**Kick-off: radio-controlled tracked flail mower**

Contractors, councils and fruit growers ask our dealers for a mower that works banks and orchard rows while the operator stands clear. We will build a radio-controlled tracked flail mower and sell it from the dealer catalogue, about 200 a year.

**Cutting**
- 1200 mm cut, with a 15 hp diesel; customers already keep the fuel.
- 35 N m at the rotor, continuously.
- Cutting height adjustable by radio from 25 to 180 mm.
- Grass and brush up to 25 mm thick. Tall growth has to be bent over before it is cut.

**Moving**
- 4 km/h on the level, and a 25% climb.
- Six hours' work a day without plugging in. Refuelling is allowed.
- Radio control at 100 m in the open.

**Size**
- No more than 1.8 m long, 1.6 m wide and 0.95 m high, to fit the usual trailer and pass under low branches. Branches must not reach the engine.
- No more than 450 kg, so that it can travel on an unbraked trailer.

**Safety**
- The rotor rests within 10 s of being disengaged at the machine.
- Loss of radio stops the tracks and the engine.
- Guarding and thrown-object protection to EN ISO 4254-12.

**Conditions**
It works in rain, dust and wet clippings. Dealers service it with hand tools and want wearing parts that they can buy anywhere.

**Money and shop**
Works cost should stay below EUR 8,000, for a list price near EUR 15,000. We are a sheet-metal and welding shop with a turning section. Our press brake folds up to 1250 mm, and the tooling budget is EUR 15,000 for the whole machine.

---

## What the hill and the rotor ask for

I size the tracks at the mass limit. On a 25% climb, with a rolling resistance of 0.07, 450 kg needs 450 × 9.81 × (0.243 + 0.068) = 1370 N. The track's cords run 95.5 mm from the sprocket's axis, so each sprocket needs 65 N m.

The rotor's 35 N m at 2060 rpm is 7.5 kW. A 15 hp engine of 532 cm³ won't hold 11 kW for long, so I count on 9 kW at 3600 rpm, or 23.8 N m.

## Sharing one small diesel

| Choice | Taken | Rejected, and why |
|---|---|---|
| Track drive | Two electric gearmotors | Hydrostatic: the climb at 3 km/h is 1.1 kW, or 1.9 kW at 60% efficiency. The loaded rotor leaves 1.0 kW |
| Energy for the tracks | Four 12 V, 20 Ah batteries and a 2 kW generator | Batteries alone: six hours at 0.48 kW (450 kg at 3 km/h, resistance 0.1 in growth, 77% efficiency), half discharged, takes 24 blocks. Less the generator, that adds 107 kg and breaks the mass limit |
| Power to the rotor | Two belt stages, meeting on the lift axis | One belt: the crank-to-rotor distance grows by 95 mm over the lift |
| Engaging the rotor | Hand lever and belt-pressing pulley | Electromagnetic clutch: a costly bought unit, against the cost aim |

Each 48 V, 850 W motor gives 2.7 N m. Through 27:1 at 90% that is 65 N m, with 156 N m at peak. The gearbox bearings carry the sprocket, and spring-applied brakes hold the machine when current fails.

## A hull that is also the chassis

A tube frame would still need panels round the batteries and electrics. I use a welded tub of folded 4 mm sheet instead. Its floor drops into a drained battery well, and ribs under the deck carry the engine and the lift pivots.

Folded beams outside the tub carry three road wheels a side. An M12 screw moves each idler from 20 mm behind to 30 mm ahead of its nominal place. The tracks are a stock size, 150 × 60 × 35 links, so no mould is needed.

## Belts that don't notice the lift

The countershaft runs through a hollow pivot sleeve, so neither belt stage changes length as the head moves.

- First stage: three SPZ belts, datum 125 to 153 mm.
- Second stage: four SPZ belts, datum 112 to 160 mm.

The ratio is 0.572. At 97% a stage the rotor takes 35 × 0.572 / 0.97² = 21.3 of the engine's 23.8 N m. The charge regulator gives up its share as engine speed falls.

A 125 mm flat pulley presses the first belts' slack run. I estimate slip at 46 N m, to be tested. When the lever leaves its "mow" notch or its wire breaks, a spring drops the pulley and applies a shoe to the countershaft pulley.

## Rotor and lift

Twenty-four pairs of Y knives stand 49.6 mm apart on a 75 × 5 mm tube. At speed, two 0.2 kg knives centred 105 mm out pull 2 × 0.2 × 0.105 × 216² = 2.0 kN. Their M10 bolt is in double shear at 17 MPa.

The actuator gives 6 kN at 223 mm from the pivot when the head is fully raised. With an estimated 113 kg head, taken at the rotor's axis 305 mm ahead, it needs 1.5 kN. Slotted lugs let the head ride up over bumps.

Both pivots lie right of centre, and the left one's cheek also carries the generator. Their middle is 158 mm off, which twists the head by 113 × 9.81 × 0.158 = 175 N m. A square tube and a folded box between the lift arms take that twist.

## Made with a brake, a laser and a few patterns

| Family | Material | Process and what it asks |
|---|---|---|
| Tub, hood, end plates | S235, 3–5 mm | Laser, folds, welding. The hood is 1212 mm long and fits the brake; the 1292 mm lip is welded from halves |
| Track beams, cheeks, lift arms | S355, 4–10 mm | Laser; the beams are also folded. Pivot bores are machined, and a mandrel aligns them for welding |
| Tray, lid, belt guards | DC01, 1.5–2 mm | Laser, folds or rolls |
| Wheels, brake pulley | Cast iron | Sand casting with 2° draft, then turning. 1200 road wheels a year repay a pattern |
| Sprockets | S355, 20 mm plate | Laser; the turned hub is bored after welding |
| Rotor tube, stubs, lugs | S355 | Sawn, turned and laser-cut, then welded |
| Knives | 42CrMo4, 5 mm | Laser, bent, hardened, ground across the tip, and on both edges so they can be reversed |
| Countershaft, lift pins | C45 | Turned |
| Cage, rails, push bar | S235 tube | Bent; cage and rails are also welded |
| Front flaps | DC01, 1.5 mm | Punched, embossed, curled |

Engine, gearmotors, tracks, actuator, generator, batteries, bearings and the other pulleys are bought. Stock pulleys and lead-acid blocks serve the cost aim.

## Wires, water and failed signals

Most of the electrics sit on one lift-out tray in a steel box, which a fan and a perforated front keep cool. The antenna stands outside it, because steel would shield the signal. Main current passes an isolator, a 100 A fuse and a contactor. Cables leave through membrane grommets, and the clutch wire runs in a sheath to its sprung rod.

Loss of radio drops the contactor and the fuel solenoid. A sensor lets the electric starter crank only with the clutch lever at "free"; the recoil starter has no such lock. So until the engine turns faster than it can be pulled, the board opens the fuel solenoid only while the sensor reads "free". The charge regulator reads that speed off the generator and passes it on; if the signal fails, the engine runs only at "free". A fifth battery starts the engine and feeds the controls.

## Building and reaching it again

The tub is welded and coated first. Then come the wheels, gearmotors and tracks, followed by batteries, clutch, generator, engine and actuator. The head, with its rotor, hangs on its pivots before the countershaft slides in from the right. The rotor's belts and the head's guards follow, then electrics, levers, cage, rails and the belt cowl.

The belt cowl comes off with the cage in place. The rotor's belts are changed one by one with their idlers eased. A track comes off with its idler run back and its side rail removed.

## Verdict against the brief

The model below doesn't yet have the stock flails and bushes, the cage's bars or mesh, the larger roller, the stronger push bar, or any rear ballast. These must be settled before release, and so must the safe downhill speed.

| Target | Verdict |
|---|---|
| 1200 mm cut | Met: the cutting edges span 23 × 49.6 + 59.7 = 1200.5 mm; a pitch of 49.5 mm would leave them 2 mm short. The blades' tips are ground back parallel to the end plates, and clear them by 5 mm |
| 15 hp diesel | Met by its sales rating; I count on 9 kW |
| 35 N m at the rotor | To be tested. It takes 21.3 of the engine's 23.8 N m, but the clutch's grip is an estimate |
| 25–180 mm cutting height | Met: 20–200 mm |
| 25 mm brush | To be tested |
| Tall growth bent over | To be tested |
| 4 km/h | Met: about 4.7 km/h on the level |
| 25% climb | To be tested with the weighed machine. At my estimate of 392 kg it takes 57 N m a side, of 65 N m rated, but 62 N m at the 0.1 resistance of growth |
| Six hours unplugged | To be tested. I estimate that charge balances use on the level; slopes draw on the batteries |
| 100 m radio | To be tested |
| Length, width, height | Met: 1619 mm at the head's longest reach, 1385 mm and 823 mm |
| Engine clear of branches | Missed for thin ones. The cage's legs stand 517 mm apart on each side and 594 mm apart at front and rear, with the air cleaner and fuel tank open between them; bars or mesh must close these gaps |
| 450 kg | Met without ballast: 356 kg specified. My piece-by-piece estimate is 392 kg, which leaves 58 kg for ballast, so weigh the first machine |
| Rotor stop in 10 s | To be tested; estimated 6 s |
| Loss of radio | To be tested. The rotor then runs down with the engine, without its brake, and that has to be timed |
| EN ISO 4254-12 | To be tested. The belt guard's band leaves a 140 mm gap at the back, where the tensioner stands, and a hand could reach the belts there. A stepped cover, welded to the guard, closes it. It stands 4 mm clear of the tensioner, which moves away from it as the belts stretch, and a slot lets the guard come off over the set bolt |
| Rain, dust and wet clippings | To be tested, also for clippings that pack the hood and tracks. The box's perforated front can let dust in, so the control board must be varnished, which isn't specified yet |
| Service with hand tools | To be tested |
| Wearing parts sold anywhere | Missed for the knives, bushes, sprockets, wheels, skids and flaps, which we make; belts, bearings and tracks are stock sizes. Stock Y flails and bushes must replace ours, cutting the full 1200 mm at their edges and still clearing the end plates, with lugs and balance worked out anew. May dealers order the rest from us? |
| EUR 8,000 works cost and tooling budget | Not shown: bought units, shop hours, patterns and flap tools are still to be costed |

Weak spots, all still open:
- With the head fully raised, a sudden stop on a steep descent can pitch the machine on to its skids. The head must be lowered first, and until it is the board holds the tracks to a crawl downhill: it has a tilt sensor, and a potentiometer in the actuator tells it the head's height. The safe speed, and any rear ballast, have to be worked out from the weighed machine.
- The 56 mm roller is small for the backs of the second belts. Even an SPZ pulley should be at least 63 mm, so a larger roller must go in, with its arm and guard redrawn.
- At rated track pull each push-bar leg sees 681 N × 171 mm / 770 mm³ = 151 MPa. Peak pull would bend it: 363 MPa, where S235 yields at 235 MPa. It needs a stronger tube, worked out at the bolt holes too.
- Both track motors at 1.7 kW use half of the 960 Wh in less than 17 minutes without charging. How much climbing does a day's work hold? The charge must be worked out for it.

design.py (build123d, millimetres) builds the pieces and their assembly, and ends with product, the parts list, where each made piece names the folder of its shop programs. Its other words: bodies: what moves as one, the first standing still; joins: how the copies of a body hold; joints: a tree, each at 0 in the pose drawn; stops: copies that meet at the end of a range; loops: pins that close a linkage; couples: gears, screws, belts and cables; followers: pushed along until they touch; springs: their two ends; cables: drawn only; order: each copy with the way it comes from, and how far; show: about six seconds of the product at work; yearly: how many are made in a year; spec: the ratings, loads, sizes and flows of such a product; drives: what moves each axis; tools: tool points with their payload. Part 1 of 5:

FILE: design.py
"""Radio-controlled tracked flail mower: 1200 mm head, 15 hp diesel, electric tracks and lift."""
import math
from collections import namedtuple
from contextlib import contextmanager
from functools import cache

from build123d import *

# x runs to the machine's right, y forward from the rear plate. Pairs of numbers are (y, z) unless they say otherwise.

X, Y, Z = Vector(1, 0, 0), Vector(0, 1, 0), Vector(0, 0, 1)
SIDES = {1: "right", -1: "left"}
CLEAR = {3: 3.4, 4: 4.5, 5: 5.5, 6: 6.6, 8: 9, 10: 11, 12: 13.5, 20: 20.5}  # clearance holes
PITCH = {3: 0.5, 4: 0.7, 5: 0.8, 6: 1, 8: 1.25, 10: 1.5, 12: 1.75, 20: 2.5, 22: 1.5}
DRAFT = math.tan(math.radians(2))  # on castings

# Main axes, all along x
SPROCKET, IDLER, ROAD_WHEELS = (102, 248), (788, 118), [(132, 92), (372, 92), (618, 92)]
CRANK, PIVOT, ROTOR = (600, 432), (1022, 453), (1198, 186)
GENERATOR = (868, 355)
LIFT_RANGE = (-3.2, 39.3)  # cuts from 20 to 200 high

# Tub
WALL_X, WALL_T, WALL_Z, TUB_L = 271, 4, 160, 940
INNER_X = WALL_X - WALL_T
SEAM_Y, SEAM_GAP, SEAM_LAND = 695, 1, 16  # each wall is two plates, which butt on a land at top and bottom and are welded from inside
FLANGE_X, FLANGE_Z, REAR_T = 321, 383, 4
FLOOR_Z, FLOOR_T, WELL_X, WELL_Z = 168, 4, 100, 128
DECK_Y, DECK_Z, DECK_T = 430, 278, 4
SPARE_HOLES = [(709, 267), (783, 267), (857, 267), (922, 267), (922, 221), (922, 174), (393, 295), (437, 295), (400, 352), (445, 352)]
TOW_X, TOW_T, TOW_EYE = (131, 180), 8, (29, 136)
GUSSET_Y, GUSSET_T = (195, 385, 580), 5
CROSS_TUBE, CROSS_WALL, CROSS_Y = (40, 30), 2.5, (455, 660)  # tie the track beams together under the deck
CHEEK_X, CHEEK_T, CHEEK_Y = {1: 220, -1: 86}, 10, 770
BEARERS = (CHEEK_X[1] + CHEEK_T / 2, CHEEK_X[-1] + CHEEK_T / 2, -CHEEK_X[-1] - CHEEK_T / 2)  # x of the ribs under both cheeks and both edges of the engine's foot
TIE_T, TIE_Z = 5, (258, 305, 345)  # the plate between the cheeks: foot, right end, left end
BUSH_D, BUSH_FLANGE, PIVOT_D, NOSE_R = 52, 4, 45, 46
SLEEVE_COLLAR = (72, 3)  # diameter and thickness
SLEEVE_SEAT = (SLEEVE_COLLAR[0] + 0.5, SLEEVE_COLLAR[1])
DRAIN_D, DRAIN_X = 12, 70  # in the battery well

# Track units
TRACK_X, TRACK_W, LINK_PITCH, LINKS = 396, 150, 60, 35  # stock rubber track 150 x 60 x 35; its cords are 2100 long
CARCASS, CORD, LUG_H, HORN_H, HORN_X, TRACK_HOLE = 16, 11.5, 13, 20, (17, 26), (26, 22)
SPROCKET_R, SPROCKET_T, TEETH, TOOTH_R = 84, 20, 10, 104  # the teeth are 60 apart at the cords
TOOTH_W, SPROCKET_SLOT, SPROCKET_SLOT_R = (23, 10), (44, 26), 55  # a tooth at its foot and at its tip
NAVE_D, NAVE_L, NAVE_SPIGOT, NAVE_RECESS = 56, 40, 45, (38, 5)  # the sprocket's raised hub, and the recess for its washer
NAVE_GRIP, END_WASHER_T = NAVE_L - NAVE_RECESS[1], 5
WHEEL_R, IDLER_R, RIM_W = 63, 89, 32
HUB_W, HUB_D, WEB_T = 40, 66, 10  # of the idler
ROAD_HUB_W, ROAD_HUB_D, ROAD_RIM_X, ROAD_WEB_T, ROAD_RIM_T = 72, 62, (28, 40), 6, 8  # the road wheels' twin rims run outside the horns
WHEEL_SEAT, WHEEL_SHOULDER, WHEEL_SEAT_L = 23.49, 20.5, 14  # N7 seats for 6204 bearings
BEAM_X, BEAM_T, BEAM_TOP, BEAM_LOW, BEAM_GAP = 444, 4, 165, 60, 88
BEAM_Y, BEAM_RAKE, SLOT_BACK, TAKE_UP = (71, 840), 48, 35, (-20, 30)
AXLE_D, AXLE_L = 20, 130
SPACERS = {"Wheel spacer": (BEAM_GAP - ROAD_HUB_W) / 2, "Wheel sleeve": ROAD_HUB_W - 2 * WHEEL_SEAT_L, "Bearing spacer": HUB_W - 2 * WHEEL_SEAT_L}  # lengths
TENSION_Y, TENSION_Z, TENSION_T, LUG_GUSSET = 448, 196, 8, (27, 18)
FORK_LUG_Y, FORK_LUG_W, FORK_SLOT_Y, IDLER_SLOT = 515, 30, 598, (46, 665)  # the fork's lug rises through one slot in the beam's top, the idler through another (width, rear end)
HORN_SLOT = (2 * (HORN_X[1] + 6), IDLER[0] + TAKE_UP[0] + 40)  # the idler's slot is wider at its mouth, where the track's horns come down (width, rear end)
FORK_W, FORK_T, FORK_Y, FORK_TOP, FORK_BRIDGE_T = 64, 4, 691, BEAM_TOP - BEAM_T - 0.5, 6  # inside the beam
TAIL_Y = TENSION_Y + TENSION_T - TAKE_UP[0]
GEARBOX_BOLTS = [(SPROCKET[0] + a, SPROCKET[1] + b) for a in (-45, 45) for b in (-45, 45)]
SHAFT_D, KEY_W, KEY_H, KEY_SEAT = 30, 8, 7, 4  # keys and keyways to DIN 6885
KEY_TOP, SHAFT_R = KEY_H - KEY_SEAT + 0.3, SHAFT_D / 2 - 0.01
STUD_COLLAR, STUD_HOLE = {8: (9, 2.5), 10: (11.5, 3)}, {8: 10.5, 10: 13}  # weld collars of ISO 13918 RD studs (diameter, height), and the holes that clear them

# Box
BOX_L, BOX_Z, BOX_T, LEDGE_Z = 215, 477, 3, 360
TRAY_T, TRAY_SCREWS = 2, [(x, y) for x in (-250, 250) for y in (22, 203)]  # (x, y)
TRAY_WAIST, TRAY_NOTCH = 222, (38, 194)  # the tray lifts past the switches and the fan
SEAL_W, SEAL_Y = 8, (23, 192)  # foam between the box's sides and the top box
TOP_X, TOP_L, TOP_T = 268, 218, 1.5
LID_Z, LID_RIDGE, LID_SLOPE, LID_SKIRT, LID_GAP = 555, 112, 15, 14, 1.5
TOP_SCREW_X, TOP_SCREW_Z = 212, 465
HINGE_X, HINGE, LID_OPEN = 170, (224.5, 538), 110
LATCH_X, LATCH = 190, (-12, 487)
HANDLE_W, HANDLE_DOWN = 88, 92
STAY_AT = (HANDLE_W / 2, 35)  # (x, y) of the lid stay's screw in the box's floor
FAN, FAN_PITCH = (110, 428), 50
PANEL = {"Charging socket": (176, 445), "Stop button": (116, 447), "Engine switch": (56, 447), "Power switch": (86, 409)}
PANEL_D = 22
BATTERY, BATTERY_Y = (182, 77, 167), [53 + 77 * k for k in range(5)]  # 12 V 20 Ah blocks
BATTERY_TOP = WELL_Z + FLOOR_T + BATTERY[2]
STRAP_X, STRAP_Z, STRAP_Y, STRAP_T, STRAP_W = 20, 276, 457, 4, 64
PAD_FREE, PAD_T, PAD_H = 8, 5, 25  # foam round and over the batteries, free and squeezed
STRAP_UNDER, ON_STRAP = BATTERY_TOP + PAD_T, {"Isolator": (0, 260), "Control fuse": (19, 340), "Coil regulator": (-14, 340)}  # (x, y)
BOARD, BOARD_T, BOARD_AT, BOARD_UP = (120, 90), 1.6, (-75, 150), 8  # (x, y)
BOARD_HOLES = [(a * (BOARD[0] / 2 - 5), b * (BOARD[1] / 2 - 5)) for a in (-1, 1) for b in (-1, 1)]
# Units on the tray: middle (x, y), half the distance between their screws along y
FUSE_PITCH = 62
ON_TRAY = {"Motor driver": ([(55, 120), (160, 120)], 72), "Contactor": ([(-40, 52)], 31),
           **{name: ([(x, 52)], FUSE_PITCH / 2) for name, x in (("Main fuse", -143), ("Generator fuse", -114), ("Charge fuse", -85))}}
REGULATOR, REGULATOR_PITCH = (-110, 419), 104  # (x, z) on the tray's front wall
TRAY_PORTS, FRONT_PORT, DECK_PORT, PORT_D = [(-175, 37), (-175, 140), (30, 24), (80, 24), (185, 24)], (-20, 435), (190, 191), 26  # cable ways
RECEIVER = (-180, 190)
ANTENNA, ANTENNA_L, SMA_D, SMA_PITCH = (-190, 405), 60, 6.35, 0.7  # (x, z) outside the tray's front wall, on a 1/4-36 SMA bulkhead
CLINCH = {4: (5.4, 7.9, 2), 5: (6.4, 8.7, 2), 6: (8.7, 11, 4)}  # self-clinching nuts: shank, body, height
CLIP_X, CLIP_Y, CLIP_REACH, TRAY_CLIP = -215, (480, 700), 14, (107, 205)  # cable clips on the deck and under the tray (x, y)
# Plugs on the board (x, y)
PLUGS = {"supply": (-49, 22), "actuator": (49, 22), "receiver": (-49, -12), "engine": (49, -12), "stop": (-40, -37), "start": (-27, -37), "contactor": (-14, -37), "fan": (-1, -37),
         "left": (15, -37), "right": (35, -37), "clutch": (49, 2)}

# Cage, rails and push bar
CAGE_D, TUBE_D, TUBE_WALL, CAGE_R, TUBE_R = 28, 25, 2, 60, 50
CAGE_X, CAGE_Y, CAGE_Z, SPINE_X, SPINE_Y = 297, (315, 832), 809, 66, 112
CAGE_MID = sum(CAGE_Y) / 2
TIE_D, TIE_Y = 22, 66
RAIL_X, RAIL_Z, RAIL_Y, RAIL_BOLT_X, BRACKET_T, BRACKET_W = 418, 380, (32, 457, 882), 304, 5, 50
BAR_Y, BAR_REACH, BAR_Z = 1310, 138, 461
SOCKET_D, SOCKET_WALL, SOCKET_Z, SOCKET_L, SOCKET_BOLTS, BAR_HOLE = 35, 4.5, 212, 78, (18, 62), 8.2

# Head
HOOD_X, HOOD_T, END_T = 606, 3, 5
END_X = HOOD_X + END_T
HOOD = [(1010, 141), (1010, 305), (1100, 390), (1280, 374), (1406, 232), (1456, 232), (1456, 194)]
BACKBONE, BACKBONE_WALL, BACKBONE_Z = 50, 3, 303
ARM_T = 10
ARM_BOX, ARM_BOX_T = (967, 326), 4  # corner of the plate that boxes in the hood between the lift arms
ARM_X = {1: CHEEK_X[1] + CHEEK_T + BUSH_FLANGE, -1: CHEEK_X[-1] - BUSH_FLANGE - ARM_T}
PIN_SCREWS = [(PIVOT[0], PIVOT[1] + a) for a in (-33, 33)]
STRIP, STRIP_T, STRIP_DOWN = (1050, 150), 1.5, 95  # the blue name strip, flat on the hood's front slope
STRIP_SCREWS = [(x, s) for x in (-501, -184, 184, 501) for s in (-63, 63)]
LIP_X, LIP_T, LIP_Z, LIP_BOLT_Z, LIP_BOLT_X = 646, 2, 229, 208, (60, 285, 570)
LIP = [(HOOD[-1][0], 194), (HOOD[-1][0], LIP_Z), (1533, LIP_Z), (1541, 192)]
FLAP_ROD, ROD_D, FLAPS, FLAP_PITCH, FLAP_W, FLAP_L, FLAP_T, FLAP_HANG = (1510, 206), 10, 12, 107, 103, 126, 1.5, -5.5
RIB_X, RIB_Y, RIB_L, RIB_W, RIB_H = 32, 80, 46, 4, 2
SKID_CENTRE, SKID_R, SKID_ARC, SKID_W, SKID_T = (ROTOR[0], 296), 284, (229, 333), 56, 5
SKID_INSIDE = 20  # under the end plate
SKID_TABS, SKID_BOLT_R = (236, 295, 322), 215
BLIND_SCREW = (1105, 340)  # in the left end plate
UCF_SQUARE, UCF_PITCH, UCF_FLANGE, UCF_BACK, UCF_H = 108, 83, 13, 2.1, 40.2  # flange unit UCF206, for M10; its inner ring runs from UCF_BACK to UCF_H
SEAT_T = 6
HOUSING_D, HOUSING_WALL, HOUSING_GAP = 50, 2.5, 3  # the fixed tube round the countershaft, and its gap to the inner bearing's collar

# Rotor
DRUM_D, DRUM_WALL, DRUM_X = 75, 5, 598  # cold-drawn cylinder tube to EN 10305-1, bore 65 H9
STUB_PLUG, STUB_FLANGE = 30, 4  # each stub is centred in the tube's bore, and its flange bears on the tube's end
BALANCE_D, BALANCE_T = 106, 10
FLAILS, FLAIL_PITCH, FLAIL_R = 24, 49.6, 68  # each pair cuts 59.7, so neighbours overlap by 10
FLAIL_ANGLES, FLAIL_SHIFT = (0, 90, 180, 270, 180, 270, 0, 90), 240  # each set of eight is balanced in force and couple; two flails strike every 30 degrees
LUG_T, LUG_GAP = 5, 11
KNIFE_T, KNIFE_W, KNIFE_SHANK, KNIFE_BLADE, KNIFE_BEND, KNIFE_BEVEL, KNIFE_LAND = 5, 50, 60, 40, 48, 30, 0.5
BUSH_OD = 18
RING_D, RING_WALL, RING_L = 88.9, 3.2, 22

# Belt drives: grooves to ISO 4183, section SPZ
Section = namedtuple("Section", "name width depth angle datum belt")  # the datum line and the belt's underside lie so far under the rim
SPZ = Section("SPZ", 9.9, 11, 38, 2, 7.5)
FIRST_BELTS, SECOND_BELTS, GROOVE_PITCH, BELT_BACK = 3, 4, 12, 0.5  # matched sets of wrapped aramid belts, of the kind made for idlers on their backs
ENGINE_R, BRAKE_R, UPPER_R, LOWER_R = 64.5, 78.5, 58, 82  # datum 125 to 153, then 112 to 160: the rotor runs at 2060 rpm
FIRST_W, SECOND_W, PULLEY_HUB, PULLEY_RIM = 44, 52, 30, 21.5
SINGLE_R, SINGLE_W, ENGINE_SHAFT_D, GENERATOR_R = 61, 25, 25, 47  # the generator's belt has a one-groove pulley of its own on the crankshaft: datum 118 to 90
SINGLE_RIM, SINGLE_HUB_D = 16, 50  # the generator's pulley has the same rim, and its belt goes on between that and the flat pulley
BRAKE_PULLEY_W, BRAKE_HUB = 68, 42  # three grooves and a drum: the one pulley that isn't sold from stock
BRAKE_SCREW_Z, BRAKE_THREAD_R = 23, 48  # its set screw goes in between the lining's track and the grooves
FIRST_X, SECOND_X = 162, 684  # middles of the two sets of rotor belts
ENGINE_PULLEY_X, BRAKE_PULLEY_X = FIRST_X - FIRST_W / 2, FIRST_X - FIRST_W / 2 + BRAKE_PULLEY_W  # their hubs' faces
SINGLE_X = ENGINE_PULLEY_X - SINGLE_W
GENERATOR_BELT_X = SINGLE_X + SINGLE_RIM / 2
SHAFT_X = (BRAKE_PULLEY_X - BRAKE_HUB, SECOND_X - SECOND_W / 2 + PULLEY_HUB)
ROLLER_R, ROLLER_W, ROLLER_PLAY, ROLLER_AXLE_D, SPIGOT_D = 28, SECOND_W, 0.4, 25, 14
SHAFT_BODY_D = 35
TENSIONER_PIVOT, TENSIONER, TENSIONER_T = (1054, 374), (1095, 281), 8
SET_BOLT, SET_LUG_Y, SET_LUG_T, SET_PAD_Y, SET_PAD_H = (638, 311), 966, 10, 1014, 50
GUARD_R, GUARD_T, GUARD_X, GUARD_WINDOW, GUARD_TAB_T = 95, 1.5, 718, (95, 235), 6
GUARD_BOLTS = [(64, 113), (64, -113), (265, -113)]  # along the guard from the rotor, and across it
GUARD_COVER = [(83, -GUARD_R), (97, -GUARD_R), (105, -GUARD_R - 8), (231, -GUARD_R - 8), (239, -GUARD_R), (249, -GUARD_R)]  # likewise; it passes between the tensioner's pad and the set lug
COWL_X, COWL_REAR, COWL_R = (107, CHEEK_X[1] + CHEEK_T + GUARD_T), (592, 430), (84, 88)
COWL_BOLTS, COVER_BOLTS, COVER_X = [(252, 600), (252, 880)], [(-121, 815), (-121, 905)], (-102, 66)  # (x, y)
COWL_STAY = (890, 372)  # screw into the cheek
ENGINE_BOLTS = [(x, CRANK[0] + y) for x in (-75, 75) for y in (-110, 110)]  # (x, y)
GENERATOR_BOLTS, GENERATOR_TRAVEL = [(GENERATOR[0] + a, GENERATOR[1] + b) for a in (-38, 38) for b in (-56, 56)], (-16, 8)

# Rotor clutch and brake
# The wire pulls the arm. Its sheath ends on a sprung rod, which holds the slack run at 150 N and follows the belts as they wear.
# When the wire is let go, or breaks, the return spring drops the pulley and puts on the brake, which stops the rotor in about 6 s.
CLUTCH_PIVOT, CLUTCH_ARM, CLUTCH_ANGLE, CLUTCH_SWING = (930, 355), 140, 168, 16
CLUTCH_X, CLUTCH_T, BOSS_D, BOSS_BORE, BOSS_L = 210, 8, 28, 16, 30
FLAT_R, FLAT_W, FLAT_HUB_W, FLAT_WINDOW = 62.5, 42, 20, (50, 82)  # bought flat pulley, and the deck's opening under it
PULL_CRANK, RETURN_CRANK, RETURN_POST = (60, 245), (40, 80), (806, 427)  # cranks: radius and angle
SPRING_X, PIN_D, PIN_NECK_D, PIN_NECK_W = 197.5, 10, 8, 4.15
PULL_D, PULL_WIRE, PULL_COILS, PULL_FREE, PULL_FITTED = 19.8, 3.4, 15, 97, 69  # 580 N in the wire at 'mow'
RETURN_D, RETURN_WIRE, RETURN_COILS, RETURN_FREE = 22, 3.2, 20, 100  # 280 N with the brake on
SHOE_ARC, SHOE_T, SHOE_W, LINING_T, LINING_W = (234, 258), 8, 20, 5, 18
CABLE_STOP_Y, CABLE_STOP_T = (790, 820), 6  # both guide the sheath's rod, and its spring bears on the first
SHEATH_ROD_D, SHEATH_ROD_WALL, SHEATH_ROD_L, SHEATH_WASHER_T = 10, 2.5, 135, 1.6
EYE_D, EYE_BORE, EYE_T, EYE_PLAY, EYE_NUT = 14, 8.2, 3, 0.5, 6.8
PULL_X = CLUTCH_X - EYE_NUT - (EYE_T + EYE_PLAY) / 2  # the wire's line
KEEPER_X, KEEPER_T, KEEPERS = 185, 6, [(657, 369), (645, 506)]  # pins close to the belts push the slack back, out of the engine's pulley
BELT_WAY = 12  # between that pulley's rim and the keepers' post: with the pins out, the belts go on and off through it

# Lift actuator
RAM_X, RAM_FOOT, RAM_EYE, RAM_PIN_D, RAM_GAP, RAM_LUG_T = 127, (480, 208), (958, 222), 12, 22, 6
RAM_FLOAT = 40  # slot in which the head rides 10 degrees up over a bump
RAM_GROOVE_D, RAM_PLAY = 10, 0.5  # for a DIN 6799 clip of size 10
RAM_WINDOW, RAM_WINDOW_AT = (124, 88), (RAM_X + 32, 212)  # (x, z)

# Hand levers
LEVER, LEVER_X, LEVER_T, LEVER_LEAN, LEVER_SWING, LEVER_ROD_D = (172, 425), 287, 5, 45, 64, 10
LEVER_ROOT, LEVER_FORK, LEVER_L, KNOB_THREAD = 16, 38, 171, 15
LEVER_CRANK, LEVER_EAR_R = (41, 116), 9  # radius and angle of the wire's pin
LEVER_KNEE, LEVER_SET, LEVER_BEND_R = 85, 12, 40  # the rod is set outward above the gate
GATE_SHIFT, GATE_SPRING_D, GATE_WIRE, GATE_COILS, GATE_FREE, GATE_FITTED = 11, 23, 1.8, 3.5, 35, 25  # the spring is centred by the pivot bolt's nut
STAND_Y, STAND_Z, STAND_T, STAND_BOLTS, STAND_TAB, TAB_Z = (95, 222), 480, 4, (125, 205), (236, 461), (430, 471)
SENSOR_D, SENSOR_L, SENSOR_Z, SENSOR_GAP = 8, 45, 440, 1.5  # tells the board that the lever is at 'free'
THROTTLE, THROTTLE_SCREWS = (112, 438), [(106, 414), (106, 462)]
THROTTLE_LEAN, THROTTLE_SWING, THROTTLE_L, THROTTLE_DRUM = 14, 80, 58, 15
THROTTLE_Y, THROTTLE_H, THROTTLE_OUT, THROTTLE_T = (-15, 48), 68, 34, 3  # its bracket: from the lever's pin, high, standing out, thick


# ---- Drawing aids
def polar(centre, r, angle):
    return centre[0] + r * math.cos(math.radians(angle)), centre[1] + r * math.sin(math.radians(angle))


def bearing_of(a, b):
    return math.degrees(math.atan2(b[1] - a[1], b[0] - a[0]))


def swung(point, centre, angle):
    return polar(centre, math.dist(centre, point), bearing_of(centre, point) + angle)


def square(centre, pitch):
    return [(centre[0] + a * pitch / 2, centre[1] + b * pitch / 2) for a in (-1, 1) for b in (-1, 1)]


def corner_arc(before, at, after, r):
    """Start, middle and end of the arc of radius r in a corner."""
    u, v = (before - at).normalized(), (after - at).normalized()
    half = math.acos(u.dot(v)) / 2
    return at + u * (r / math.tan(half)), at + (u + v).normalized() * (r / math.sin(half) - r), at + v * (r / math.tan(half))


def chain(corners):
    """Lines and arcs through corners, each one point or the three of an arc."""
    edges = []
    for a, b in zip(corners, corners[1:]):
        if (a[-1] - b[0]).length > 1e-6:
            edges.append(Edge.make_line(a[-1], b[0]))
        if len(b) == 3:
            edges.append(Edge.make_three_point_arc(*b))
    return edges


def outline(points):
    """A face from corners (u, v) or (u, v, radius)."""
    if sum(a[0] * b[1] - b[0] * a[1] for a, b in zip(points, points[1:] + points[:1])) < 0:
        points = points[::-1]
    p = [Vector(*q[:2]) for q in points]
    corners = [corner_arc(p[k - 1], p[k], p[(k + 1) % len(p)], q[2]) if len(q) > 2 and q[2] else (p[k],) for k, q in enumerate(points)]
    return Face(Wire(chain(corners + corners[:1])))


def folded(points, t, r=None):
    """Section of folded sheet: the points lie on one face, the metal to their left; a third number is that bend's inside radius."""
    p = [Vector(*q[:2]) for q in points]
    left = [Z.cross(b - a).normalized() for a, b in zip(p, p[1:])]
    near, far = [], []
    for k, q in enumerate(points):
        a, b = left[max(k - 1, 0)], left[min(k, len(left) - 1)]
        inside, turn = q[2] if len(q) > 2 else r or t, a.cross(b).Z
        other = p[k] + (a + b) * (t / (1 + a.dot(b)))
        radii = (0, 0) if abs(turn) < 1e-9 else (inside + t, inside) if turn > 0 else (inside, inside + t)
        near.append((q[0], q[1], radii[0]))
        far.append((other.X, other.Y, radii[1]))
    return outline(near + far[::-1])


def wrap(wheels):
    """Anticlockwise round wheels (centre, radius; negative on the loop's outside): for each, the angles at which the loop meets and leaves it."""
    leave = [bearing_of(a, b) - 90 + math.degrees(math.asin((ra - rb) / math.dist(a, b))) for (a, ra), (b, rb) in zip(wheels, wheels[1:] + wheels[:1])]
    return [(leave[k - 1], leave[k - 1] + (leave[k] - leave[k - 1]) % 360 - 360 * (r < 0)) for k, (_, r) in enumerate(wheels)]


def loop(wheels, out=0):
    arcs = [tuple(Vector(*polar(c, r + out, a)) for a in (a0, (a0 + a1) / 2, a1)) for (c, r), (a0, a1) in zip(wheels, wrap(wheels))]
    return Wire(chain(arcs + arcs[:1]))


def tube_path(points, r):
    p = [Vector(q) for q in points]
    return Wire(chain([(p[0],), *(corner_arc(a, b, c, r) for a, b, c in zip(p, p[1:], p[2:])), (p[-1],)]))


def side_plane(x=0):
    return Plane.YZ.offset(x)


def cross_plane(y=0):
    """Sketch in (x, z); a negative amount extrudes forward."""
    return Plane.XZ.offset(-y)


def holes(d, points):
    """Round holes in the open sketch."""
    with Locations(*points):
        Circle(d / 2, mode=Mode.SUBTRACT)


def rod(d, start, way, length, mode=Mode.ADD):
    """A cylinder in the open part."""
    add(Solid.make_cylinder(d / 2, length, Plane(start, z_dir=way)), mode=mode)


def drill(d, starts, way, depth):
    add([Solid.make_cylinder(d / 2, depth, Plane(p, z_dir=way)) for p in starts], mode=Mode.SUBTRACT)


def block(x, y, z, r=0, mode=Mode.ADD):
    """A box in the open part between the given limits, with its edges rounded to r."""
    (x0, x1), (y0, y1), (z0, z1) = sorted(x), sorted(y), sorted(z)
    box = Solid.make_box(x1 - x0, y1 - y0, z1 - z0, Plane((x0, y0, z0)))
    add(box.fillet(r, box.edges()) if r else box, mode=mode)


def spin(profile, mode=Mode.ADD):
    """Revolves corners (radius, z) about z in the open part."""
    revolve(Plane.XZ * outline(profile), Axis.Z, mode=mode)


def ring(d, bore, length, edge=0.5):
    """Half section of a chamfered ring."""
    r, b = d / 2, bore / 2
    return [(b + edge, 0), (r - edge, 0), (r, edge), (r, length - edge), (r - edge, length), (b + edge, length), (b, length - edge), (b, edge)]


def turned(profile):
    with BuildPart() as p:
        spin(profile)
    return p.part


def plate(points, t, *hole_sets):
    """A flat plate on the y-z plane, t thick toward +x, with sets of holes (diameter, centres)."""
    with BuildPart() as p:
        with BuildSketch(Plane.YZ):
            add(outline(points))
            for d, centres in hole_sets:
                holes(d, centres)
        extrude(amount=t)
    return p.part


def bent_tube(points, d, wall, r):
    path = tube_path(points, r)
    with BuildPart() as p:
        with BuildSketch(Plane(points[0], z_dir=Vector(points[1]) - Vector(points[0]))):
            Circle(d / 2)
            Circle(d / 2 - wall, mode=Mode.SUBTRACT)
        sweep(path=path)
    return p.part


def straight_tube(d, wall, length):
    with BuildPart() as p:
        rod(d, (0, 0, 0), Z, length)
        drill(d - 2 * wall, [(0, 0, 0)], Z, length)
    return p.part


def mirrored(part):
    with BuildPart() as p:
        add(part.mirror(Plane.YZ))
    return p.part


def key_seat(d, middle, length):
    """Sinks a keyway on the +x side of a shaft along z in the open part."""
    with BuildSketch(Plane((d / 2 - KEY_SEAT, 0, middle), x_dir=Z, z_dir=X)) as seat:
        SlotOverall(length, KEY_W)
    extrude(seat.sketch, KEY_H, mode=Mode.SUBTRACT)


# ---- Tub
def wall(y0, y1):
    low = WELL_Z
    with BuildPart() as p:
        extrude(cross_plane(y0) * folded([(FLANGE_X, FLANGE_Z), (INNER_X, FLANGE_Z), (INNER_X, low)], WALL_T), y1 - y0, dir=Y)
        with BuildSketch(side_plane(INNER_X)):
            add(outline([(0, low), (0, FLOOR_Z), (REAR_T, FLOOR_Z), (45, WALL_Z), (850, WALL_Z), (880, low)]))
            with Locations(SPROCKET):
                Circle(36)  # the gearbox's nose
            with Locations(*GEARBOX_BOLTS):
                Circle(CLEAR[10] / 2)
            with Locations(*SPARE_HOLES):
                Circle(CLEAR[8] / 2)
        extrude(amount=WALL_T, mode=Mode.SUBTRACT)
        drill(CLEAR[10], [(CAGE_X, y, FLANGE_Z) for y in CAGE_Y], -Z, WALL_T)
        drill(CLEAR[8], [(RAIL_BOLT_X, y, FLANGE_Z) for y in RAIL_Y + STAND_BOLTS], -Z, WALL_T)
    return p.part


@cache
def make_side_wall_right():
    return wall(REAR_T, SEAM_Y)


@cache
def make_side_wall_left():
    return mirrored(make_side_wall_right())


@cache
def make_front_wall_right():
    with BuildPart() as p:
        add(wall(SEAM_Y, TUB_L))
        block((INNER_X, WALL_X), (SEAM_Y, SEAM_Y + SEAM_GAP), (WALL_Z + SEAM_LAND, FLANGE_Z - SEAM_LAND), mode=Mode.SUBTRACT)
    return p.part


@cache
def make_front_wall_left():
    return mirrored(make_front_wall_right())


@cache
def make_rear_plate():
    half = [(WALL_X, FLOOR_Z), (WALL_X, FLANGE_Z), (INNER_X, FLANGE_Z), (INNER_X, BOX_Z - TOP_T)]
    with BuildPart() as p:
        with BuildSketch(cross_plane()):
            add(outline(half + [(-x, z) for x, z in half[::-1]]))
            holes(CLEAR[6], [(s * STRAP_X, STRAP_Z) for s in SIDES])
            holes(CLINCH[5][0], [(s * TOP_SCREW_X, TOP_SCREW_Z) for s in SIDES])
        extrude(amount=-REAR_T)
    return p.part


@cache
def make_floor():
    """Its well holds the batteries."""
    half = [(WELL_X, WELL_Z), (WELL_X, FLOOR_Z), (INNER_X, FLOOR_Z)]
    with BuildPart() as p:
        extrude(cross_plane(REAR_T) * folded([(-x, z) for x, z in half[::-1]] + half, FLOOR_T), DECK_Y - REAR_T, dir=Y)
        drill(DRAIN_D, [(s * DRAIN_X, y + BATTERY[1] / 2, WELL_Z) for s in SIDES for y in BATTERY_Y[::2]], Z, FLOOR_T)
    return p.part


@cache
def make_well_end():
    x, low, top = WELL_X - FLOOR_T, WELL_Z + FLOOR_T, FLOOR_Z + FLOOR_T
    return plate([(-x, low, FLOOR_T), (x, low, FLOOR_T), (x, top), (-x, top)], FLOOR_T)


STRAP_SCREWS, DECK_CLIPS = [(s * STRAP_X, STRAP_Y) for s in SIDES], [(CLIP_X - CLIP_REACH, y) for y in CLIP_Y]
DECK_NUTS = COWL_BOLTS + COVER_BOLTS + STRAP_SCREWS + DECK_CLIPS


@cache
def make_deck():
    with BuildPart() as p:
        extrude(side_plane(-INNER_X) * folded([(TUB_L, WELL_Z), (TUB_L, DECK_Z), (DECK_Y, DECK_Z), (DECK_Y, FLOOR_Z)], DECK_T), 2 * INNER_X, dir=X)
        with BuildSketch(cross_plane(TUB_L)):
            with Locations(RAM_WINDOW_AT):
                RectangleRounded(*RAM_WINDOW, 8)  # the actuator comes out here, under the raised head
        extrude(amount=DECK_T, mode=Mode.SUBTRACT)
        with BuildSketch(Plane.XY.offset(DECK_Z)):
            with Locations((FIRST_X, CLUTCH_PIVOT[0] - CLUTCH_ARM)):
                RectangleRounded(*FLAT_WINDOW, 8)
        extrude(amount=-DECK_T, mode=Mode.SUBTRACT)
        drill(PORT_D, [(DECK_PORT[0], DECK_Y, DECK_PORT[1])], Y, DECK_T)
        drill(CLEAR[10], [(x, y, DECK_Z) for x, y in ENGINE_BOLTS], -Z, DECK_T)
        drill(CLINCH[6][0], [(*q, DECK_Z) for q in DECK_NUTS], -Z, DECK_T)
    return p.part


def square_tube(size, wall, half):
    with BuildPart() as p:
        with BuildSketch(Plane.YZ):
            RectangleRounded(*size, 2 * wall)
            RectangleRounded(size[0] - 2 * wall, size[1] - 2 * wall, wall, mode=Mode.SUBTRACT)
        extrude(amount=half, both=True)
        drill(4, [(0, 0, 0)], -Z, size[1])  # vent
    return p.part


WEB_X = TRACK_X - BEAM_GAP / 2 - BEAM_T


@cache
def make_cross_tube():
    return square_tube(CROSS_TUBE, CROSS_WALL, WEB_X)


@cache
def make_deck_rib():
    """Runs from fold to fold of the deck, and stands on both cross tubes."""
    rear, front, top = DECK_Y + DECK_T, TUB_L - DECK_T, DECK_Z - DECK_T
    return plate([(rear, WALL_Z), (front, WALL_Z), (front, top - 8), (front - 8, top), (rear + 8, top), (rear, top - 8)], DECK_T)


@cache
def make_tow_lug():
    (y, z), r = TOW_EYE, 26
    return plate([(y - r, FLOOR_Z), (y - r, z - r, r), (y + r, z - r, r), (y + r, FLOOR_Z)], TOW_T, (20, [TOW_EYE]))


def cheek(*hole_sets):
    """Carries one of the head's two pivot bushes; its front edge stops the backbone at the lowest cut. Both cheeks, like both lift arms, are welded on a mandrel through their bores."""
    (y, z), r = PIVOT, NOSE_R
    low, high = (swung((HOOD[0][0] - BACKBONE, h), PIVOT, LIFT_RANGE[0]) for h in (DECK_Z, ARM_BOX[1] + 8))
    with BuildPart() as p:
        add(plate([(CHEEK_Y, DECK_Z), (TUB_L - 2 * DECK_T, DECK_Z), low, (*high, 20), (y + r, z - 28, 40), (y + r, z + r, r), (y - 30, z + r, 60), (CHEEK_Y, 446, 10)],
                  CHEEK_T, (BUSH_D, [PIVOT]), *hole_sets))
        drill(6, [(CHEEK_T / 2, y, z)], Z, r)  # grease nipple
    return p.part


@cache
def make_cheek_right():
    return cheek((10, [CLUTCH_PIVOT]), (PIN_D + 0.3, [RETURN_POST]), (8, [COWL_STAY]))


@cache
def make_cheek_left():
    with BuildPart() as p:
        add(cheek((2 * GENERATOR_R + 2, [GENERATOR])))
        with BuildSketch(Plane.YZ):
            with Locations(*[(y + sum(GENERATOR_TRAVEL) / 2, z) for y, z in GENERATOR_BOLTS]):
                SlotCenterToCenter(GENERATOR_TRAVEL[1] - GENERATOR_TRAVEL[0], CLEAR[8])  # sets the generator's belt
        extrude(amount=CHEEK_T, mode=Mode.SUBTRACT)
    return p.part


@cache
def make_cheek_tie():
    """Braces both cheeks sideways, and the deck's front over the actuator's window."""
    left, right, (foot, low, high) = CHEEK_X[-1] + CHEEK_T, CHEEK_X[1], TIE_Z
    return plate([(left, foot), (right, foot), (right, low), (left + 20, high), (left, high)], TIE_T)


CLUTCH_ROLLER, PULL_PIN, RETURN_PIN = (polar(CLUTCH_PIVOT, *q) for q in ((CLUTCH_ARM, CLUTCH_ANGLE), PULL_CRANK, RETURN_CRANK))


@cache
def make_cable_stop():
    h = PULL_PIN[1] - DECK_Z
    return plate([(-12, 0), (12, 0), (12, h + 12, 8), (-12, h + 12, 8)], CABLE_STOP_T, (SHEATH_ROD_D + 0.5, [(0, h)]))


@cache
def make_keeper_post():
    """Reaches round the front of the engine's pulley, and carries the belt keepers."""
    (y0, low), (y1, high), ear, throat = *KEEPERS, 8, ENGINE_R + BELT_WAY
    back = CRANK[0] + throat + 22
    return plate([(y1 - ear, DECK_Z), (back - 15, DECK_Z), (back, low, 40), (back, high - 20, 20), (y1 + 15, high + ear, 10), (y1 - ear, high + ear, 7), (y1 - ear, high - ear),
                  (y0 - ear, low + ear)], KEEPER_T, (2 * throat, [CRANK]), (6, KEEPERS))


@cache
def make_anchor_lug():
    (y, z), rear, top = RAM_FOOT, DECK_Y + DECK_T, DECK_Z - DECK_T
    return plate([(rear, z - 26), (y + 18, z - 18, 14), (y + 18, top), (rear + 8, top), (rear, top - 8)], RAM_LUG_T, (RAM_PIN_D + 0.5, [RAM_FOOT]))


def box_side(*hole_sets):
    with BuildPart() as p:
        extrude(cross_plane(REAR_T) * folded([(INNER_X - 30, LEDGE_Z - BOX_T), (INNER_X, LEDGE_Z - BOX_T), (INNER_X, BOX_Z)], BOX_T), BOX_L - REAR_T - TOP_T, dir=Y)
        drill(CLINCH[6][0], [(x, y, LEDGE_Z) for x, y in TRAY_SCREWS if x > 0], -Z, BOX_T)
        for d, centres in hole_sets:
            drill(d, [(INNER_X, *c) for c in centres], -X, BOX_T)
    return p.part


@cache
def make_box_side_right():
    return box_side((56, [FAN]), (CLEAR[4], square(FAN, FAN_PITCH)))


@cache
def make_box_side_left():
    return mirrored(box_side((PANEL_D + 0.5, PANEL.values())))


# ---- Track units
def beam_side(top):
    """The beam seen from the side, with the holes of the road wheels and the idler's open slot."""
    rear, front = BEAM_Y
    with BuildSketch() as s:
        add(outline([(rear, BEAM_TOP), (rear, BEAM_TOP - 8), (rear + BEAM_RAKE, BEAM_LOW, 8), (front, BEAM_LOW, 14), (front, BEAM_TOP)]))
        with Locations((0, top)):
            Rectangle(2 * front, 20, align=(Align.MIN, Align.MIN), mode=Mode.SUBTRACT)
        holes(CLEAR[AXLE_D], ROAD_WHEELS)
        with Locations((front, IDLER[1])):
            SlotCenterToCenter(2 * (front - IDLER[0] + SLOT_BACK), CLEAR[AXLE_D], mode=Mode.SUBTRACT)
    return s.sketch


@cache
def make_track_beam_right():
    rear, front = BEAM_Y
    with BuildPart() as p:
        extrude(cross_plane(rear) * folded([(BEAM_X, BEAM_LOW), (BEAM_X, BEAM_TOP), (WALL_X, BEAM_TOP)], BEAM_T), front - rear, dir=Y)
        extrude(side_plane(WALL_X) * beam_side(BEAM_TOP), BEAM_X - WALL_X, dir=X, mode=Mode.INTERSECT)
        with BuildSketch(Plane.XY.offset(BEAM_TOP)):
            with Locations((TRACK_X, rear)):
                RectangleRounded(SPROCKET_T + 12, 230, 5)
            with Locations((TRACK_X, FORK_SLOT_Y)):
                RectangleRounded(FORK_LUG_W + 3, FORK_SLOT_Y - TENSION_Y + 0.3, 1, align=(Align.CENTER, Align.MAX))
            with Locations((TRACK_X, front)):
                for width, end in (IDLER_SLOT, HORN_SLOT):
                    RectangleRounded(width, 2 * (front - end), 5)
        extrude(amount=-BEAM_T, mode=Mode.SUBTRACT)
    return p.part


@cache
def make_track_beam_left():
    return mirrored(make_track_beam_right())


@cache
def make_beam_web():
    with BuildPart() as p:
        extrude(Plane.YZ * beam_side(BEAM_TOP - BEAM_T), BEAM_T, dir=X)
    return p.part


@cache
def make_beam_gusset():
    return plate([(0, 0), (66, 0), (66, 6), (6, 105), (0, 105)], GUSSET_T)


@cache
def make_tension_lug():
    """Its tongue stands in the end of the beam's slot, and stops the fork's tail."""
    h, w = TENSION_Z - BEAM_TOP, FORK_LUG_W / 2
    return plate([(-w, -14), (w, -14), (w, 0), (22, 0), (15, h + 15, 13), (-15, h + 15, 13), (-22, 0), (-w, 0)], TENSION_T, (CLEAR[12], [(0, h)]))


@cache
def make_fork_lug():
    h, w = TENSION_Z - FORK_TOP, FORK_LUG_W / 2
    return plate([(-w, 0), (w, 0), (w, h + w, 10), (-w, h + w, 10)], TENSION_T, (CLEAR[12], [(0, h)]))


@cache
def make_lug_gusset():
    """Its toe runs in the beam's slot, and ends the fork's travel."""
    (length, height), toe = LUG_GUSSET, FORK_SLOT_Y - TAKE_UP[1] - FORK_LUG_Y - TENSION_T
    return plate([(0, 0), (toe, 0), (toe, BEAM_T), (length, BEAM_T), (3, height), (0, height)], GUSSET_T)


@cache
def make_fork_tail():
    """Slides under the beam's top, between the rims of the front road wheel."""
    return square_tube(CROSS_TUBE, CROSS_WALL, (FORK_Y - TAIL_Y) / 2)


@cache
def make_fork_bridge():
    """Closes the tail's front end, and carries both cheeks."""
    w, h = FORK_W / 2 + 2, CROSS_TUBE[1] + 1
    return plate([(-w, -h, 2), (w, -h, 2), (w, 0, 2), (-w, 0, 2)], FORK_BRIDGE_T)


@cache
def make_fork_cheek():
    """Reaches down from the bridge to the idler's axle, inside the beam."""
    (y, z), root, eye = IDLER, FORK_Y + FORK_BRIDGE_T, 22
    top, low = FORK_TOP - 2, FORK_TOP - CROSS_TUBE[1] + 1
    return plate([(root, top), (root, low), (root + 24, low, 10), (y - eye, z - eye, 16), (y + eye, z - eye, 16), (y + eye, z + eye, 16), (y - 30, top, 16)], FORK_T, (CLEAR[AXLE_D], [IDLER]))


def wheel_section(r, cast=0):
    """Half section of the idler from its middle plane: a hub, a web and a rim with draft; cast is the stock on the faces that are turned."""
    hub, rim, web = HUB_W / 2, RIM_W / 2, WEB_T / 2
    return [(HUB_D / 2 - DRAFT * cast, hub + cast), (HUB_D / 2 + DRAFT * (hub - web), web, 4), (r - 10, web, 4), (r - 10 + DRAFT * (rim - web + cast), rim + cast)]


def road_section(cast=0):
    """The outer face of a road wheel, from hub to rim."""
    hub, (inner, outer), lip = ROAD_HUB_W / 2, ROAD_RIM_X, WHEEL_R - ROAD_RIM_T
    web = inner + ROAD_WEB_T
    return [(ROAD_HUB_D / 2 - 3 * cast, hub + cast), (ROAD_HUB_D / 2 + 3 * (hub - web), web), (lip, web, 3), (lip + DRAFT * (outer - web + cast), outer + cast)]


def wheel(hub, outside):
    """Two bearing seats, and the outside from the hub's face to the middle plane."""
    seat = WHEEL_SEAT
    half = [(WHEEL_SHOULDER, hub - WHEEL_SEAT_L), (seat, hub - WHEEL_SEAT_L), (seat, hub - 0.5), (seat + 0.5, hub), *outside]
    return half + [(q[0], -q[1], *q[2:]) for q in half[::-1]]


@cache
def make_road_wheel():
    r, (inner, outer) = WHEEL_R, ROAD_RIM_X
    return turned(wheel(ROAD_HUB_W / 2, [*road_section(), (r - 1.5, outer), (r, outer - 1.5), (r, inner), (ROAD_HUB_D / 2, inner, 4)]))


def idler_windows():
    """Five windows between the spokes, with draft from the middle plane."""
    with BuildPart() as p:
        with BuildSketch():
            with PolarLocations(56, 5):
                SlotOverall(46, 30, rotation=90)
        extrude(amount=WEB_T, taper=-2, both=True)
    return p.part


@cache
def make_idler_wheel():
    with BuildPart() as p:
        spin(wheel(HUB_W / 2, [*wheel_section(IDLER_R), (IDLER_R - 1.5, RIM_W / 2), (IDLER_R, RIM_W / 2 - 1.5)]))
        add(idler_windows(), mode=Mode.SUBTRACT)
    return p.part

@cache
def spacer(name):
    return turned(ring(28, AXLE_D + 0.3, SPACERS[name]))


def make_wheel_spacer():
    return spacer("Wheel spacer")


def make_bearing_spacer():
    return spacer("Bearing spacer")


def make_wheel_sleeve():
    return spacer("Wheel sleeve")


@cache
def make_sprocket():
    root, (foot, tip) = SPROCKET_R - 4, TOOTH_W
    with BuildPart() as p:
        with BuildSketch() as s:
            Circle(SPROCKET_R)
            with PolarLocations(0, TEETH):
                add(outline([(root, -foot / 2), (TOOTH_R, -tip / 2, tip / 2), (TOOTH_R, tip / 2, tip / 2), (root, foot / 2)]))
            fillet([v for v in s.vertices() if math.hypot(v.X, v.Y) < SPROCKET_R + 1], 3)
            with PolarLocations(SPROCKET_SLOT_R, TEETH // 2):
                SlotOverall(*SPROCKET_SLOT, rotation=90, mode=Mode.SUBTRACT)
            Circle(NAVE_SPIGOT / 2 + 0.2, mode=Mode.SUBTRACT)
        extrude(amount=SPROCKET_T)
    return p.part


def nave_section(bore):
    b, mouth, spigot, r, recess = bore / 2, SHAFT_D / 2 + 1, NAVE_SPIGOT / 2, NAVE_D / 2, NAVE_RECESS[0] / 2
    return [(b, mouth - b), (mouth, 0), (spigot - 1, 0), (spigot, 1), (spigot, SPROCKET_T), (r, SPROCKET_T), (r, NAVE_L - 2), (r - 2, NAVE_L), (recess + 0.5, NAVE_L), (recess, NAVE_L - 0.5),
            (recess, NAVE_GRIP), (b, NAVE_GRIP)]


@cache
def make_sprocket_hub():
    """Welded into the sprocket, then bored and broached."""
    with BuildPart() as p:
        spin(nave_section(SHAFT_D))
        block((0, SHAFT_D / 2 + KEY_TOP), (-KEY_W / 2, KEY_W / 2), (0, NAVE_L), mode=Mode.SUBTRACT)
    return p.part


TRACK_WHEELS = [(SPROCKET, SPROCKET_R), (ROAD_WHEELS[0], WHEEL_R), (IDLER, IDLER_R)]
TOOTH_PHASE = sum(wrap(TRACK_WHEELS)[0]) / 2


@cache
def make_track():
    """Bought rubber track with steel links: a hole for each tooth, two guide horns and two stepped, ribbed lugs on each link."""
    cords = loop(TRACK_WHEELS, CORD)
    first = cords.param_at_point(Vector(*polar(SPROCKET, SPROCKET_R + CORD, TOOTH_PHASE)))
    face, top, (long, wide) = CARCASS - CORD, CARCASS - CORD + LUG_H, TRACK_HOLE

    def frame(k):
        u = (first + k / LINKS) % 1
        return Plane(cords @ u, x_dir=cords % u, z_dir=-Z).location  # x along the track, y outward

    def prism(section, z0, z1):
        return Solid.extrude(Pos(0, 0, z0) * outline(section), Vector(0, 0, z1 - z0))

    def lug(shift, z0, z1, grooves):
        solid = prism([(shift - 14, face - 4), (shift + 14, face - 4), (shift + 6, top), (shift - 6, top)], z0, z1)
        return solid.cut(*(prism([(-20, top - 1), (20, top - 1), (20, top + 1), (-20, top + 1)], z - 1, z + 1) for z in grooves))

    tread = [lug(-4 * s, 14 * s, 42 * s, (22 * s, 31 * s)).fuse(lug(5 * s, 38 * s, TRACK_W / 2 * s, (52 * s, 64 * s))) for s in SIDES]
    horns = [prism([(-11, 2 - CORD), (11, 2 - CORD), (5, -CORD - HORN_H), (-5, -CORD - HORN_H)], HORN_X[0] * s, HORN_X[1] * s) for s in SIDES]
    hole = prism([(-long / 2, -CORD - 4), (long / 2, -CORD - 4), (long / 2, face + 2), (-long / 2, face + 2)], -wide / 2, wide / 2)
    with BuildPart() as p:
        extrude(Face(loop(TRACK_WHEELS, CARCASS), [loop(TRACK_WHEELS)]), TRACK_W / 2, both=True)
        add([frame(k + 0.5) * s for k in range(LINKS) for s in tread + horns])
        add([frame(k) * hole for k in range(LINKS)], mode=Mode.SUBTRACT)
        split(bisect_by=Plane.XZ, keep=Keep.BOTTOM)  # the ground flattens the lugs under the wheels
    return p.part


# ---- Box, tray and lid
UNIT_SCREWS = {name: [(x, y + s * FUSE_PITCH / 2) for s in SIDES] for name, (x, y) in ON_STRAP.items()}
TRAY_CLIPS = [(s * (TRAY_CLIP[0] + CLIP_REACH), TRAY_CLIP[1]) for s in SIDES]


@cache
def make_battery_strap():
    t = STRAP_T
    with BuildPart() as p:
        section = [(REAR_T + t, STRAP_Z - 14), (REAR_T + t, STRAP_UNDER), (DECK_Y + 6, STRAP_UNDER), (DECK_Y + 6, DECK_Z), (STRAP_Y + 12, DECK_Z)]
        extrude(side_plane(-STRAP_W / 2) * folded(section, t), STRAP_W, dir=X)
        drill(CLINCH[6][0], [(s * STRAP_X, REAR_T, STRAP_Z) for s in SIDES], Y, t)
        drill(CLEAR[6], [(*q, DECK_Z) for q in STRAP_SCREWS], Z, t)
        drill(4, [(*q, STRAP_UNDER) for pair in UNIT_SCREWS.values() for q in pair], Z, t)
    return p.part


def tray_screws(name):
    middles, half = ON_TRAY[name]
    return [(x, y + s * half) for x, y in middles for s in SIDES]


@cache
def make_tray():
    """Carries the electrics; its perforated wall closes the box's front."""
    x, top = INNER_X - BOX_T - 4, LEDGE_Z + TRAY_T
    with BuildPart() as p:
        extrude(side_plane(-x) * folded([(REAR_T + 4, LEDGE_Z), (BOX_L, LEDGE_Z), (BOX_L, BOX_Z - TOP_T)], TRAY_T), 2 * x, dir=X)
        with BuildSketch(cross_plane(BOX_L)):
            with Locations((140, 420)):
                with GridLocations(14, 12, 12, 5):
                    Circle(3.5)
            with Locations(FRONT_PORT):
                Circle(PORT_D / 2)
            with Locations(ANTENNA):
                Circle(CLEAR[6] / 2)
            with Locations(*[(REGULATOR[0] + s * REGULATOR_PITCH / 2, REGULATOR[1]) for s in SIDES]):
                Circle(CLINCH[4][0] / 2)
            with Locations(*[(s * TOP_SCREW_X, TOP_SCREW_Z) for s in SIDES]):
                Circle(CLINCH[5][0] / 2)
        extrude(amount=TRAY_T, mode=Mode.SUBTRACT)
        with BuildSketch(Plane.XY.offset(LEDGE_Z)):
            with Locations(*[(s * x, sum(TRAY_NOTCH) / 2) for s in SIDES]):
                RectangleRounded(2 * (x - TRAY_WAIST), TRAY_NOTCH[1] - TRAY_NOTCH[0], 6)
        extrude(amount=TRAY_T, mode=Mode.SUBTRACT)
        drill(CLEAR[6], [(*q, top) for q in TRAY_SCREWS + TRAY_CLIPS], -Z, TRAY_T)
        drill(PORT_D, [(*q, top) for q in TRAY_PORTS], -Z, TRAY_T)
        drill(CLINCH[4][0], [(*q, top) for name in ON_TRAY for q in tray_screws(name)], -Z, TRAY_T)
        drill(4.2, [(BOARD_AT[0] + a, BOARD_AT[1] + b, top) for a, b in BOARD_HOLES], -Z, TRAY_T)
    return p.part


@cache
def make_control_board():
    with BuildPart() as p:
        with BuildSketch():
            Rectangle(*BOARD)
            holes(3.2, BOARD_HOLES)
        extrude(amount=BOARD_T)
    return p.part


def lid_height(y, below=0):
    """Height of the lid's top at y, less a thickness."""
    slope = math.radians(LID_SLOPE)
    return min(LID_Z - below, LID_Z - (LID_RIDGE - y) * math.tan(slope) - below / math.cos(slope))


@cache
def make_top_box():
    t, low, b = TOP_T, BOX_Z + TOP_T, 2 * TOP_T
    with BuildPart() as p:
        extrude(side_plane(b + 1 - TOP_X) * folded([(0, LID_Z), (0, low), (TOP_L, low), (TOP_L, LID_Z)], t), 2 * (TOP_X - b - 1), dir=X)
        extrude(cross_plane(b + 1) * folded([(-TOP_X, LID_Z), (-TOP_X, low), (TOP_X, low), (TOP_X, LID_Z)], t), TOP_L - 2 * (b + 1), dir=Y)
        for y in (0, TOP_L - t):
            block((-TOP_X, TOP_X), (y, y + t), (low + b + 2, LID_Z))
        for s in SIDES:
            block((s * TOP_X, s * (TOP_X - t)), (t + 0.4, TOP_L - t - 0.4), (low + b + 2, LID_Z))
        rim = [(-1, lid_height(0, t)), (t + 0.2, lid_height(0, t)), (t + 0.2, lid_height(0, t + 0.5)), (LID_RIDGE, LID_Z - t - 1), (TOP_L - t - 0.2, LID_Z - t - 1), (TOP_L - t - 0.2, LID_Z - t), (TOP_L + 1, LID_Z - t)]
        extrude(Plane.YZ * outline(rim + [(TOP_L + 1, LID_Z + 1), (-1, LID_Z + 1)]), TOP_X, both=True, mode=Mode.SUBTRACT)
        drill(CLINCH[4][0], [(*STAY_AT, low)], Z, t)
    return p.part


@cache
def make_top_box_foot():
    t = TOP_T
    with BuildPart() as p:
        extrude(side_plane(-INNER_X) * folded([(22, BOX_Z + t), (-t, BOX_Z + t), (-t, BOX_Z - 20)], t), 2 * INNER_X, dir=X)
        drill(CLEAR[5], [(s * TOP_SCREW_X, -t, TOP_SCREW_Z) for s in SIDES], Y, t)
    return p.part


LID_PLANE = Plane((0, LID_RIDGE, LID_Z), x_dir=X, z_dir=Z.rotate(Axis.X, LID_SLOPE))


@cache
def make_lid():
    t, over = TOP_T, LID_GAP + TOP_T
    x, rear, front = TOP_X + over, -over, TOP_L + over
    skirts = folded([(x, -LID_SKIRT), (x, 0), (-x, 0), (-x, -LID_SKIRT)], t)
    with BuildPart() as p:
        top = [(front, LID_Z - LID_SKIRT), (front, LID_Z), (LID_RIDGE, LID_Z), (rear, lid_height(rear)), (rear, lid_height(rear) - LID_SKIRT)]
        extrude(side_plane(2 * t + 1 - x) * folded(top, t), 2 * (x - 2 * t - 1), dir=X)
        extrude(Pos(0, LID_RIDGE + 3, LID_Z) * (Plane.XZ * skirts), front - LID_RIDGE - 7, dir=Y)
        extrude(LID_PLANE * Pos(0, -3, 0) * (Plane.XZ * skirts), LID_RIDGE - 1, dir=-LID_PLANE.y_dir)
        drill(CLEAR[4], [LID_PLANE.from_local_coords((s * HANDLE_W / 2, -HANDLE_DOWN)) for s in SIDES], -LID_PLANE.z_dir, t)
    return p.part


# ---- Cage, rails and push bar
CAGE_PATH = [(CAGE_X, CAGE_Y[0] - CAGE_MID, FLANGE_Z), (CAGE_X, CAGE_Y[0] - CAGE_MID, CAGE_Z), (SPINE_X, -SPINE_Y, CAGE_Z)]
CAGE_PATH += [(x, -y, z) for x, y, z in CAGE_PATH[::-1]]
RAIL_REACH = RAIL_X - FLANGE_X - 2 * BRACKET_T
RAIL_PATH = [(x, y - RAIL_Y[1], 0) for x, y in ((0, RAIL_Y[0]), (RAIL_REACH, RAIL_Y[0]), (RAIL_REACH, RAIL_Y[2]), (0, RAIL_Y[2]))]
BAR_X = END_X + SOCKET_D / 2
BAR_PATH = [(BAR_X, 0, SOCKET_Z), (BAR_X, 0, BAR_Z), (BAR_X, BAR_REACH, BAR_Z)]
BAR_PATH += [(-x, y, z) for x, y, z in BAR_PATH[::-1]]


@cache
def make_cage_hoop():
    return bent_tube(CAGE_PATH, CAGE_D, TUBE_WALL, CAGE_R)


@cache
def make_cage_tie():
    reach = SPINE_X - 10
    with BuildPart() as p:
        rod(TIE_D, (-reach, 0, 0), X, 2 * reach)
        drill(TIE_D - 2 * TUBE_WALL, [(-reach, 0, 0)], X, 2 * reach)
        drill(CAGE_D, [(s * SPINE_X, 0, -TIE_D) for s in SIDES], Z, 2 * TIE_D)
    return p.part


@cache
def make_cage_plug():
    return turned(ring(CAGE_D - 2 * TUBE_WALL - 0.2, 10, 16))


@cache
def make_side_rail():
    return bent_tube(RAIL_PATH, TUBE_D, TUBE_WALL, TUBE_R)


@cache
def make_rail_stay():
    with BuildPart() as p:
        rod(TIE_D, (0, 0, 0), X, RAIL_REACH - 8)
        drill(TIE_D - 2 * TUBE_WALL, [(0, 0, 0)], X, RAIL_REACH)
        drill(TUBE_D, [(RAIL_REACH, 0, -TIE_D)], Z, 2 * TIE_D)
    return p.part


@cache
def make_rail_bracket():
    t, x, top = BRACKET_T, FLANGE_X + BRACKET_T, FLANGE_Z + BRACKET_T
    with BuildPart() as p:
        extrude(cross_plane(-BRACKET_W / 2) * folded([(x + t, RAIL_Z - 22), (x + t, top), (RAIL_BOLT_X - 14, top)], t), BRACKET_W, dir=Y)
        drill(CLEAR[8], [(RAIL_BOLT_X, 0, top)], -Z, t)
    return p.part


@cache
def make_push_bar():
    with BuildPart() as p:
        add(bent_tube(BAR_PATH, TUBE_D, TUBE_WALL, TUBE_R))
        drill(BAR_HOLE, [(s * BAR_X, 0, SOCKET_Z + z) for s in SIDES for z in SOCKET_BOLTS], Y, TUBE_D)  # the bolts pass these and press on the far wall
    return p.part


@cache
def make_bar_socket():
    with BuildPart() as p:
        add(straight_tube(SOCKET_D, SOCKET_WALL, SOCKET_L))
        drill(CLEAR[8], [(0, 0, z) for z in SOCKET_BOLTS], Y, SOCKET_D)
    return p.part


# ---- Hood
SLOPE = bearing_of(HOOD[3], HOOD[4])
STRIP_PLANE = Plane((0, *polar(HOOD[3], STRIP_DOWN, SLOPE)), x_dir=X, z_dir=Z.rotate(Axis.X, SLOPE))
GUARD_ANGLE, GUARD_SPAN = bearing_of(ROTOR, PIVOT), math.dist(ROTOR, PIVOT)
SKID_BOLTS = [polar(SKID_CENTRE, SKID_BOLT_R, a) for a in SKID_TABS]
BACKBONE_Y = HOOD[0][0] - BACKBONE


def on_guard(along, across):
    return polar(polar(ROTOR, along, GUARD_ANGLE), across, GUARD_ANGLE - 90)


def on_back(y):
    """The point at y on the hood's rear slope."""
    return y, HOOD[1][1] + (y - HOOD[1][0]) * math.tan(math.radians(bearing_of(HOOD[1], HOOD[2])))


@cache
def make_hood():
    with BuildPart() as p:
        extrude(side_plane(-HOOD_X) * folded(HOOD[::-1], HOOD_T), 2 * HOOD_X, dir=X)
        drill(CLINCH[6][0], [STRIP_PLANE.from_local_coords(q) for q in STRIP_SCREWS], -STRIP_PLANE.z_dir, HOOD_T)
        drill(CLEAR[8], [(s * x, HOOD[-1][0], LIP_BOLT_Z) for s in SIDES for x in LIP_BOLT_X], -Y, HOOD_T)
    return p.part


def end_plate(back, *hole_sets):
    """The rotor comes up through the slot. What is fixed within the knives' reach sits on studs, so that the inner face is flush."""
    with BuildPart() as p:
        with BuildSketch(Plane.YZ):
            add(outline([(1003, 141, 6), (1130, 42, 150), (1270, 42, 150), (HOOD[-1][0] - 5, 200, 10), (HOOD[-1][0] - 5, 238, 4), (1410, 238), (1335, 385, 150), *back,
                         (BACKBONE_Y - 6, BACKBONE_Z - BACKBONE - 6, 4), (1003, BACKBONE_Z - BACKBONE - 6)]))
            holes(RING_D + 2, [ROTOR])
            with Locations(ROTOR):
                Rectangle(40, ROTOR[1], align=(Align.CENTER, Align.MAX), mode=Mode.SUBTRACT)
            for d, centres in hole_sets:
                holes(d, centres)
        extrude(amount=END_T)
    return p.part


BLIND_SCREWS = [BLIND_SCREW, *(on_guard(*b) for b in GUARD_BOLTS[:2])]


@cache
def make_end_plate_left():
    return end_plate([(1075, 402, 50), (1020, 352), (BACKBONE_Y - 6, 330, 10)], (6, BLIND_SCREWS))
